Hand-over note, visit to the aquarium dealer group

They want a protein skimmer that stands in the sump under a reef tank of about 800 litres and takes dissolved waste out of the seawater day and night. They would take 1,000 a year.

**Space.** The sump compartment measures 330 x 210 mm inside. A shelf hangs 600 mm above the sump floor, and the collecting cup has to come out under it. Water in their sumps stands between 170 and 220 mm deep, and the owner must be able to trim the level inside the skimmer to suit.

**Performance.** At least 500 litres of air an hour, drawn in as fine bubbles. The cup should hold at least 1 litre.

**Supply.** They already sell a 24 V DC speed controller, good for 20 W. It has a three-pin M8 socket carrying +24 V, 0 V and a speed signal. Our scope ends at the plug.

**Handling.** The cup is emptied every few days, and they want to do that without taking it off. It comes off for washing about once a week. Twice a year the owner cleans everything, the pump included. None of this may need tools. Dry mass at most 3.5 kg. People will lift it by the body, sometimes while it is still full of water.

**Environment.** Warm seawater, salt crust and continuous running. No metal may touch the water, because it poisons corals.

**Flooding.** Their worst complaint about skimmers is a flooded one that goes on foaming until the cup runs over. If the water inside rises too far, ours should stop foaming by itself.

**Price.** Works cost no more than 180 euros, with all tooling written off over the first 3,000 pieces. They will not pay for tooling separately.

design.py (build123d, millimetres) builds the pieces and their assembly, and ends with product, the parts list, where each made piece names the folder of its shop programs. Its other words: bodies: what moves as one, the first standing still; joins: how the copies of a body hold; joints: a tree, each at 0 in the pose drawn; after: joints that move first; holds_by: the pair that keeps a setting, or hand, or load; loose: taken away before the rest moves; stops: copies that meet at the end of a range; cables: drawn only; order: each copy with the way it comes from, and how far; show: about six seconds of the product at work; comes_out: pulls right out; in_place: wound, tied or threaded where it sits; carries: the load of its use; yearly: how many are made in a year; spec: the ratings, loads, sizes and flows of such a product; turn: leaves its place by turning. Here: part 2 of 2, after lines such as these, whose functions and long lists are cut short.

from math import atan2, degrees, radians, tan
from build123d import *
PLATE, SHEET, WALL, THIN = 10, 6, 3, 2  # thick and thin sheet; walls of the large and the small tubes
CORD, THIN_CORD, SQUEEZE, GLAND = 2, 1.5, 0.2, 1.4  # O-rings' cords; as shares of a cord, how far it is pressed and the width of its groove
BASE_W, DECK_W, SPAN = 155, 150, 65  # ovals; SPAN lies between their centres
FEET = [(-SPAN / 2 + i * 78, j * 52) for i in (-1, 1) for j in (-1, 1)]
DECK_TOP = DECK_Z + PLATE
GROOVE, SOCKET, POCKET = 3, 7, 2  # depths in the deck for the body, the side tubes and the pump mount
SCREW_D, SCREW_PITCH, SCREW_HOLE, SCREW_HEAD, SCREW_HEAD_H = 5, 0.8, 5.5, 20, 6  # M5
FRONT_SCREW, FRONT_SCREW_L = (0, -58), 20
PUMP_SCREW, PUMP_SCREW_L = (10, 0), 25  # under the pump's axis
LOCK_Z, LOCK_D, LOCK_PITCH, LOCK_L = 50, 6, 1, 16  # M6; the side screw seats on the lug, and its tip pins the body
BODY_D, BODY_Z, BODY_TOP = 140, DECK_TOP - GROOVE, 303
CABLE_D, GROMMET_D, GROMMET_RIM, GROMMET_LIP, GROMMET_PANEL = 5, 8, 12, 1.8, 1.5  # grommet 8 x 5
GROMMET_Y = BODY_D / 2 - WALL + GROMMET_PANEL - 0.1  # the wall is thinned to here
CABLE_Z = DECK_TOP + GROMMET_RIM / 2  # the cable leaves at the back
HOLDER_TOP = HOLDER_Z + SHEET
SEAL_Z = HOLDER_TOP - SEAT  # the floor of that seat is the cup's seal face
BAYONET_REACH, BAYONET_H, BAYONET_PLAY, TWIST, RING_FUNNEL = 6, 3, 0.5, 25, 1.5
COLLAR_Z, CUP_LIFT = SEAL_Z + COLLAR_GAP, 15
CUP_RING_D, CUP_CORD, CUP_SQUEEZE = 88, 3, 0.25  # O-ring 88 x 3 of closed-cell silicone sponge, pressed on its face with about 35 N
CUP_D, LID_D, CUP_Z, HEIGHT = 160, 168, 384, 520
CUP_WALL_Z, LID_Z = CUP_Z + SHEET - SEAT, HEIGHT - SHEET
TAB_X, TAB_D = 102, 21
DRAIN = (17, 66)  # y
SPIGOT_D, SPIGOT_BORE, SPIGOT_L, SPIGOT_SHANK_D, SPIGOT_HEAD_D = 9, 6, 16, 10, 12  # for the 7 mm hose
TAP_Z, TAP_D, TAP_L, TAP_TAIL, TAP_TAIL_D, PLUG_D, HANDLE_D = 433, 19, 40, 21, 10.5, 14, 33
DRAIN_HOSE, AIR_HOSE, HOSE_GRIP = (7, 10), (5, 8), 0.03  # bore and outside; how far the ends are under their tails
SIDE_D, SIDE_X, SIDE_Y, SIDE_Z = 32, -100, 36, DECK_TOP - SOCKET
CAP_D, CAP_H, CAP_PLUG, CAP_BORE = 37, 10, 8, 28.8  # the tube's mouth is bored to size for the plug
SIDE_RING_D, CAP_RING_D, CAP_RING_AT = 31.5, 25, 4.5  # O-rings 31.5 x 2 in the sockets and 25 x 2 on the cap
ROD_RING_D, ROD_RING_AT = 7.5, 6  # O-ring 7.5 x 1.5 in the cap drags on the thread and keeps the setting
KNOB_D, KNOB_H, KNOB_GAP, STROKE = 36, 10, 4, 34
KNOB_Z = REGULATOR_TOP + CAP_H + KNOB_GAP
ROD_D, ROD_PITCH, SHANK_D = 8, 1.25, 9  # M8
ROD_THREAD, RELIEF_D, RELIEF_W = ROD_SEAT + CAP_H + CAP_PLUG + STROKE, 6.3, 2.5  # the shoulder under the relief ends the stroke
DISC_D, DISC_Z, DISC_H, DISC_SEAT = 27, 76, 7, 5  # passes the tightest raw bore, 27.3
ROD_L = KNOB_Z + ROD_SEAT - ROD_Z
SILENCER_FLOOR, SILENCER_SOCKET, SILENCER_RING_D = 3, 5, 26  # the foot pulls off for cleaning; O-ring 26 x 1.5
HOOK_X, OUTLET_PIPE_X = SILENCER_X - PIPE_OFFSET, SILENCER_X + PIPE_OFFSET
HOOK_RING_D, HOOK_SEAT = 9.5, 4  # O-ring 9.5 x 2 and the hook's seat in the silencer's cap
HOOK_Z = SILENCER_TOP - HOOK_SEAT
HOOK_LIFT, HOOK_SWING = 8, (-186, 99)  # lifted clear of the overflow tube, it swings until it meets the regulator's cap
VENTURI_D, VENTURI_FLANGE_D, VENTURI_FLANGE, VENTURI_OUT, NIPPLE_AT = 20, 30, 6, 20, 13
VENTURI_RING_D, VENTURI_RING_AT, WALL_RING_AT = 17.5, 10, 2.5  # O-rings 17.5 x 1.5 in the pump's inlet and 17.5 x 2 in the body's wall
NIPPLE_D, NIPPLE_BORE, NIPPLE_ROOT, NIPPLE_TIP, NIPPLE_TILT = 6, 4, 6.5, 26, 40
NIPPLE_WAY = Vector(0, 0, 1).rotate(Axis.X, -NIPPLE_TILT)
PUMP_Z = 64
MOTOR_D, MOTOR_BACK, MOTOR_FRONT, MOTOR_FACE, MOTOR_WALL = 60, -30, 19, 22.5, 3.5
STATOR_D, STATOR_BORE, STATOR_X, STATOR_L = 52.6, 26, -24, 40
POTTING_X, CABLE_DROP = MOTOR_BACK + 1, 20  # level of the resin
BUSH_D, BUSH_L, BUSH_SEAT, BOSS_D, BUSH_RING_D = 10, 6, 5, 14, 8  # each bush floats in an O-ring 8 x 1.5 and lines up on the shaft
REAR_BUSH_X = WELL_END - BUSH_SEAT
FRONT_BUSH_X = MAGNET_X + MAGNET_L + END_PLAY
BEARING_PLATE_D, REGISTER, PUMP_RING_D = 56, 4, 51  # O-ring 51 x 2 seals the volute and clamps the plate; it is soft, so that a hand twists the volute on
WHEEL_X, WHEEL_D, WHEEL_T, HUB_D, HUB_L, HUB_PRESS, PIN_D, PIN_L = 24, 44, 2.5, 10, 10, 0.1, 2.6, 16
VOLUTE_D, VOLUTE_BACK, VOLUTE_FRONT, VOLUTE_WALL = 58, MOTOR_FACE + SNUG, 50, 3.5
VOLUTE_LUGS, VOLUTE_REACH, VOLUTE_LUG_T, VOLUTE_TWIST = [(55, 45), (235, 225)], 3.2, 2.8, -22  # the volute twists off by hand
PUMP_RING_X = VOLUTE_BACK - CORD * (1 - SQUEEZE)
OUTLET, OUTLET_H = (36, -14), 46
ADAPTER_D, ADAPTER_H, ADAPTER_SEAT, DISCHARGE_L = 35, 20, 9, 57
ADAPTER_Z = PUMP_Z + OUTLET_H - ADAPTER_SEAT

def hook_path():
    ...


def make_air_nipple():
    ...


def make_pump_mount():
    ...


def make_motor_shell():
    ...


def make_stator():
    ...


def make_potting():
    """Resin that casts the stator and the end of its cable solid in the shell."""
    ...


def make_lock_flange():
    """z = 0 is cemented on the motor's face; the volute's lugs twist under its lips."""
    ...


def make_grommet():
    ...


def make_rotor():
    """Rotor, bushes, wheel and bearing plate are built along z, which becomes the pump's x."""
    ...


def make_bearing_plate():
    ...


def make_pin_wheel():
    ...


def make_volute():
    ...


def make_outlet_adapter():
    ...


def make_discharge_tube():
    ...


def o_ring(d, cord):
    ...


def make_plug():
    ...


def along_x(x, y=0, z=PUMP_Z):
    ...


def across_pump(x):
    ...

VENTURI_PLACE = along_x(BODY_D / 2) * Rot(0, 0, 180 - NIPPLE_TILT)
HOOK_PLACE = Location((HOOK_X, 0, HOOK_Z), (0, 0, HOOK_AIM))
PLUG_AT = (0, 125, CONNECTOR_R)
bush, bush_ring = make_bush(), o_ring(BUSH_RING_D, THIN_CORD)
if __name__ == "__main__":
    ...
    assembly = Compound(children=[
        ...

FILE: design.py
        along_x(BODY_D / 2 - WALL_RING_AT) * o_ring(VENTURI_RING_D, CORD),  # Wall O-ring-1
        VENTURI_PLACE * along_x(NIPPLE_ROOT, 0, NIPPLE_AT) * make_air_nipple(),  # Air nipple-1
        Pos(0, 0, DECK_TOP - POCKET) * make_pump_mount(),  # Pump mount-1
        Pos(0, 0, PUMP_Z) * make_motor_shell(),  # Motor shell-1
        along_x(STATOR_X) * make_stator(),  # Stator-1

        Pos(0, 0, PUMP_Z) * make_potting(),  # Potting-1
        across_pump(MOTOR_FACE) * make_lock_flange(),  # Lock flange-1
        Location((0, GROMMET_Y - GROMMET_PANEL / 2, CABLE_Z), (90, 0, 0)) * make_grommet(),  # Grommet-1
        *[along_x(x) * bush for x in (REAR_BUSH_X, FRONT_BUSH_X)],  # Bush
        *[along_x(x + BUSH_L / 2) * bush_ring for x in (REAR_BUSH_X, FRONT_BUSH_X)],  # Bush O-ring
        along_x(0) * make_rotor(),  # Rotor-1
        across_pump(0) * make_bearing_plate(),  # Bearing plate-1
        along_x(WHEEL_X) * make_pin_wheel(),  # Pin wheel-1
        along_x((PUMP_RING_X + VOLUTE_BACK) / 2) * o_ring(PUMP_RING_D, CORD),  # Pump O-ring-1
        Pos(0, 0, PUMP_Z) * make_volute(),  # Volute-1
        Pos(*OUTLET, ADAPTER_Z) * make_outlet_adapter(),  # Outlet adapter-1
        Pos(*OUTLET, ADAPTER_Z + ADAPTER_H - ADAPTER_SEAT) * make_discharge_tube(),  # Discharge tube-1
        Location(PLUG_AT, (-90, 0, 0)) * make_plug(),  # Plug-1
    ])


def made(material, finish, *names):
    return {name: {"folder": name.lower().replace(" ", "_"), "material": material, "finish": finish} for name in names}


def bought(name, material, finish, **more):
    return {"bought": name, "material": material, "finish": finish, **more}


def thread(male, d, pitch, start, end):
    return [{"male": male, "d": d, "pitch": pitch, "from": [0, 0, start], "to": [0, 0, end]}]


def red_screw(length, d=SCREW_D, pitch=SCREW_PITCH):
    return bought(f"knurled nylon thumb screw M{d} x {length}", "PA6", "#8c1a1a plastic", threads=thread(True, d, pitch, 0, -length))


def silicone_ring(d, cord):
    return bought(f"ORING {d}x{cord}", "silicone", "white rubber")


def put(*copies, way=(0, 0, 1), travel=40):
    return {"put": list(copies), "from": list(way), "travel": travel}


def chain(join, *copies):
    return [[a, b, join] for a, b in zip(copies, copies[1:])]


WHITE, GREY, TAP = "#e8e8e6 plastic", "#55565a plastic", "plastic quarter-turn hose tap with barbed tails"
LEVEL = [360 * mm / ROD_PITCH for mm in (-KNOB_GAP, STROKE - KNOB_GAP)]
BACK, FRONT, UNDER = (-1, 0, 0), (1, 0, 0), (0, 0, -1)

pieces = {
    **made("PVC", WHITE, "Base plate", "Deck", "Lug", "Neck", "Holder", "Bayonet ring", "Collar", "Cup floor", "Lid", "Drain spigot",
           "Regulator cap", "Knob", "Throttle disc", "Silencer cap", "Pump mount", "Outlet adapter"),
    **made("acrylic", "clear", "Reaction tube", "Riser foot", "Riser", "Cup wall", "Skirt", "Regulator tube", "Overflow tube", "Silencer shell",
           "Silencer foot", "Silencer pipe", "Suction hook", "Discharge tube"),
    **made("ABS", WHITE, "Motor shell", "Lock flange", "Bearing plate", "Volute"),
    **made("PVC", GREY, "Venturi", "Air nipple"),
    **made("PVC", "black plastic", "Rod"),
    **made("acetal (POM)", "black plastic", "Pin wheel"),
    **made("silicone", "black rubber", "Foot"),
    "Side screw": red_screw(LOCK_L, LOCK_D, LOCK_PITCH), "Base screw": red_screw(FRONT_SCREW_L), "Pump screw": red_screw(PUMP_SCREW_L),
    "Cup O-ring": bought(f"closed-cell silicone sponge O-ring {CUP_RING_D} x {CUP_CORD}", "foam", "white rubber", grams=0.6),
    "Rod O-ring": bought(f"ORING {ROD_RING_D}x{THIN_CORD}", "rubber EPDM", "black rubber"),
    "Pump O-ring": bought(f"ORING {PUMP_RING_D}x{CORD} silicone, 40 Shore A", "silicone", "white rubber"),
    "Socket O-ring": silicone_ring(SIDE_RING_D, CORD), "Wall O-ring": silicone_ring(VENTURI_RING_D, CORD),
    "Bush O-ring": silicone_ring(BUSH_RING_D, THIN_CORD), "Silencer O-ring": silicone_ring(SILENCER_RING_D, THIN_CORD),
    "Cap O-ring": silicone_ring(CAP_RING_D, CORD), "Hook O-ring": silicone_ring(HOOK_RING_D, CORD), "Venturi O-ring": silicone_ring(VENTURI_RING_D, THIN_CORD),
    "Drain hose": bought("silicone hose 7 x 10", "silicone", "#ececec rubber", flexible=True, tube=DRAIN_HOSE[1]),
    "Air hose": bought("silicone hose 5 x 8", "silicone", "#ececec rubber", flexible=True, tube=AIR_HOSE[1]),
    "Tap body": bought(TAP, "PP", "black plastic"), "Tap handle": bought(TAP, "PP", GREY),
    "Grommet": bought("rubber grommet for an 8 mm hole, 8 x 5, 1.5 mm panel", "rubber EPDM", "black rubber", grams=0.5, flexible=True),
    "Potting": bought("epoxy potting resin", "epoxy", "white plastic", grams=30),
    "Stator": bought("brushless pump motor stator 24 V DC 13 W, with built-in driver, stall cut-out and cable", "epoxy", "black plastic", grams=320),  # iron, copper and board inside
    "Rotor": bought("sealed magnet rotor 20 x 30 on a 5 mm ceramic D-shaft", "ceramic", "black plastic", grams=55),  # the magnet has a plastic jacket
    "Bush": bought("ceramic pump bearing bush 5 x 10 x 6 with O-ring groove", "ceramic", "white plastic", grams=1.4),
    "Plug": bought("circular cable plug M8 A, 3 pins, straight, 60 V, 3 A", "PA6", "black plastic", grams=6),
}
pieces["Rod"]["threads"] = thread(True, ROD_D, ROD_PITCH, ROD_L - ROD_THREAD + RELIEF_W, ROD_L)
pieces["Regulator cap"]["threads"] = thread(False, ROD_D, ROD_PITCH, -CAP_PLUG, CAP_H)

product = {
    "name": "In-sump protein skimmer",
    "yearly": 1000,
    "pieces": pieces,
    "bodies": {
        "frame": ["Base plate-1"],
        "cup": ["Collar-1", "Cup O-ring-1", "Riser foot-1", "Riser-1", "Cup floor-1", "Cup wall-1", "Drain spigot-1", "Drain hose-1", "Tap body-1"],  # hose and tap also unclip and hang down
        "lid": ["Lid-1", "Skirt-1"],
        "handle": ["Tap handle-1"],
        "adjuster": ["Rod-1", "Knob-1", "Throttle disc-1"],
        "hook": ["Suction hook-1"],
        "impeller": ["Rotor-1", "Pin wheel-1"],
    },
    "joins": [
        *[[f"Foot-{k + 1}", "Base plate-1", "snap"] for k in range(len(FEET))],
        *chain("press", "Pin wheel-1", "Rotor-1"),
        *chain("glue", "Lug-1", "Deck-1"),
        *chain("glue", "Reaction tube-1", "Neck-1", "Holder-1", "Bayonet ring-1"),
        *chain("glue", "Holder-1", "Silencer cap-1", "Silencer shell-1"),
        *chain("glue", "Silencer foot-1", "Silencer pipe-2"),
        *chain("glue", "Silencer pipe-1", "Silencer cap-1"),
        *chain("glue", "Collar-1", "Riser foot-1", "Cup floor-1", "Cup wall-1"),
        *chain("glue", "Drain spigot-1", "Cup floor-1", "Riser-1"),
        *chain("glue", "Skirt-1", "Lid-1"),
        *chain("glue", "Knob-1", "Rod-1", "Throttle disc-1"),
        *chain("glue", "Air nipple-1", "Venturi-1"),
        *chain("glue", "Pump mount-1", "Motor shell-1", "Lock flange-1"),
        *chain("glue", "Stator-1", "Potting-1", "Motor shell-1"),
        *chain("glue", "Volute-1", "Outlet adapter-1", "Discharge tube-1"),
        *chain("press", "Regulator cap-1", "Cap O-ring-1", "Regulator tube-1", "Socket O-ring-1", "Deck-1", "Socket O-ring-2", "Overflow tube-1"),
        *chain("press", "Reaction tube-1", "Wall O-ring-1", "Venturi-1", "Venturi O-ring-1", "Volute-1"),
        *chain("press", "Silencer shell-1", "Silencer O-ring-1", "Silencer foot-1"),
        *chain("press", "Bush-1", "Bush O-ring-1", "Motor shell-1"),
        *chain("press", "Bush-2", "Bush O-ring-2", "Bearing plate-1"),
        *chain("press", "Cup O-ring-1", "Collar-1"),
        *chain("press", "Drain spigot-1", "Drain hose-1", "Tap body-1"),
        *chain("press", "Air nipple-1", "Air hose-1", "Silencer pipe-2"),
    ],
    "joints": [
        {"name": "pump", "type": "hinge", "on": "frame", "moves": "impeller", "at": [0, 0, PUMP_Z], "axis": [-1, 0, 0]},  # the pins rise under the outlet
        {"name": "level", "type": "screw", "on": "frame", "moves": "adjuster", "at": [SIDE_X, SIDE_Y, KNOB_Z], "axis": [0, 0, 1], "pitch": ROD_PITCH, "range": LEVEL,
         "holds_by": ["Rod-1", "Rod O-ring-1"]},
        {"name": "hook", "type": "turn-slide", "on": "frame", "moves": "hook", "at": [HOOK_X, 0, HOOK_Z], "axis": [0, 0, 1],
         "range": {"turn": HOOK_SWING, "slide": [0, HOLDER_TOP - HOOK_Z]}, "after": {"hook.slide": HOOK_LIFT}, "comes_out": True, "holds_by": ["Suction hook-1", "Hook O-ring-1"]},
        {"name": "cup", "type": "turn-slide", "on": "frame", "moves": "cup", "at": [0, 0, SEAL_Z], "axis": [0, 0, 1],
         "range": {"turn": [0, TWIST], "slide": [0, CUP_LIFT]}, "after": {"cup.turn": TWIST}, "comes_out": True, "holds_by": ["Cup O-ring-1", "Holder-1"]},
        {"name": "lid", "type": "slide", "on": "cup", "moves": "lid", "at": [0, 0, LID_Z], "axis": [0, 0, 1], "range": [0, 30], "loose": True},
        {"name": "tap", "type": "hinge", "on": "cup", "moves": "handle", "at": [TAB_X, 0, TAP_Z], "axis": [0, 1, 0], "range": [0, 90], "holds_by": ["Tap handle-1", "Tap body-1"]},  # 0 is open
    ],
    "stops": [{"joint": "level", "at": LEVEL[0], "between": ["Knob-1", "Regulator cap-1"]},
              {"joint": "level", "at": LEVEL[1], "between": ["Rod-1", "Regulator cap-1"]},
              *[{"joint": "hook.turn", "at": end, "between": ["Suction hook-1", "Regulator cap-1"]} for end in HOOK_SWING],
              *[{"joint": "cup.turn", "at": end, "between": ["Collar-1", "Bayonet ring-1"]} for end in (0, TWIST)],
              {"joint": "cup.slide", "at": 0, "between": ["Cup O-ring-1", "Holder-1"]}],
    "carries": [{"on": ["Cup floor-1"], "newtons": 12}],  # a full cup
    "cables": [{"d": CABLE_D, "finish": "black rubber", "through": [
        ["frame", [STATOR_X, 0, PUMP_Z - CABLE_DROP], BACK], ["frame", [POTTING_X, 0, PUMP_Z - CABLE_DROP], BACK],
        ["frame", [-38, 13, 42], [0, 1, 0]], ["frame", [-20, 46, 37], FRONT], ["frame", [0, BODY_D / 2 - 6, CABLE_Z], [0, 1, 0]],
        ["frame", [0, BASE_W / 2, CABLE_Z], [0, 1, 0]], ["frame", PLUG_AT, [0, 1, 0]]]}],
    "order": [
        put("Base plate-1"), put(*[f"Foot-{k + 1}" for k in range(len(FEET))], way=UNDER), put("Deck-1"), put("Lug-1"),
        put("Socket O-ring-1", "Socket O-ring-2"), put("Base screw-1", way=UNDER),
        {"group": "pump", "steps": [
            put("Motor shell-1"), put("Stator-1", way=BACK, travel=60), {"put": ["Potting-1"], "in_place": "poured"},
            put("Lock flange-1", way=FRONT), put("Pump mount-1", way=UNDER),
            {"group": "rear bush", "steps": [put("Bush-1"), put("Bush O-ring-1", way=FRONT)]}, put("@rear bush", way=FRONT, travel=60),
            {"group": "impeller", "steps": [
                put("Bush-2"), put("Bush O-ring-2", way=BACK), put("Bearing plate-1", way=FRONT), put("Pump O-ring-1", way=FRONT),
                put("Rotor-1", way=BACK), put("Pin wheel-1", way=FRONT)]},
            put("@impeller", way=FRONT, travel=60),
            {"group": "volute", "steps": [put("Volute-1"), put("Outlet adapter-1"), put("Discharge tube-1")]},
            {**put("@volute", way=FRONT), "turn": {"at": [0, 0, PUMP_Z], "axis": FRONT, "angle": VOLUTE_TWIST}}]},
        put("@pump", travel=60), put("Pump screw-1", way=UNDER),
        {"group": "body", "steps": [
            put("Reaction tube-1"), put("Grommet-1", way=UNDER),  # the grommet is on the cable, and enters its notch as the body is lowered
            put("Neck-1"), put("Holder-1"), put("Bayonet ring-1"),  # a jig aims the arm and the notches
            {"group": "silencer", "steps": [put("Silencer cap-1"), put("Silencer pipe-1", way=UNDER), put("Silencer shell-1", way=UNDER, travel=70)]},
            put("@silencer", way=UNDER), put("Hook O-ring-1"),
            {"group": "silencer foot", "steps": [put("Silencer foot-1"), put("Silencer pipe-2"), put("Silencer O-ring-1", travel=60)]},
            put("@silencer foot", way=UNDER, travel=60)]},
        put("@body", travel=160), put("Side screw-1", way=BACK),
        {"group": "venturi", "steps": [put("Venturi-1"), put("Wall O-ring-1", way=BACK), put("Venturi O-ring-1", way=BACK), put("Air nipple-1", way=NIPPLE_WAY)]}, put("@venturi", way=FRONT),
        put("Regulator tube-1", "Overflow tube-1", travel=340),
        {"group": "adjuster", "steps": [put("Regulator cap-1"), put("Cap O-ring-1", way=UNDER), put("Rod O-ring-1"), put("Rod-1", way=UNDER, travel=50), put("Knob-1"),
                                        put("Throttle disc-1", way=UNDER)]},
        put("@adjuster", travel=290), put("Suction hook-1"),
        {"put": ["Air hose-1"], "in_place": "threaded"},  # both hoses are bent by hand and pushed on their tails
        {"group": "cup", "steps": [put("Collar-1"), put("Riser foot-1"), put("Cup floor-1"), put("Drain spigot-1"), put("Riser-1"), put("Cup wall-1", travel=120),
                                   put("Cup O-ring-1", way=UNDER)]},
        {**put("@cup"), "turn": {"at": [0, 0, SEAL_Z], "axis": [0, 0, 1], "angle": TWIST}},
        {"put": ["Drain hose-1"], "in_place": "threaded"}, put("Tap body-1", "Tap handle-1"),
        {"group": "lid", "steps": [put("Lid-1"), put("Skirt-1", way=UNDER)]}, put("@lid"), put("Plug-1"),
    ],
    "spec": {
        "size": [None, None, HEIGHT], "volts": 24, "watts": 13,
        "loads": [{"on": copy, "newtons": 27, "way": [0, 0, 1], "at": [side * (BODY_D - WALL) / 2, 0, z]}  # lifted by the body while full of water
                  for copy, side, z in (("Side screw-1", -1, LOCK_Z), ("Venturi-1", 1, PUMP_Z))],
        "flows": [{"of": "seawater", "bar": 0.04, "in": [BODY_D / 2 + VENTURI_OUT - 1, 0, PUMP_Z], "out": [SIDE_X, SIDE_Y - SIDE_D / 2 + 1, DISC_Z],
                   "open": {"level": LEVEL[1]}, "bore": 6},
                  {"of": "air", "bar": 0.04, "in": list((HOOK_PLACE * hook_path()) @ 0.99), "out": [BODY_D / 2 + NIPPLE_AT, 0, PUMP_Z], "bore": NIPPLE_BORE},
                  {"of": "seawater", "bar": 0.02, "in": [*DRAIN, CUP_Z + SHEET - 1], "out": [TAB_X, 0, TAP_Z + TAP_L / 2 + TAP_TAIL - 1],
                   "open": {"tap": 0}, "shut": {"tap": 90}, "bore": SPIGOT_BORE}],
    },
    "show": [
        {"move": {"pump": 1440, "level": 3600}, "seconds": 2.5, "steady": True},
        {"move": {"hook.slide": HOOK_LIFT}, "seconds": 0.5},
        {"move": {"hook.turn": -100, "tap": 90}, "seconds": 1},
        {"move": {"cup.turn": TWIST}, "seconds": 0.8},
        {"move": {"cup.slide": CUP_LIFT, "lid": 30}, "seconds": 1},
    ],
}
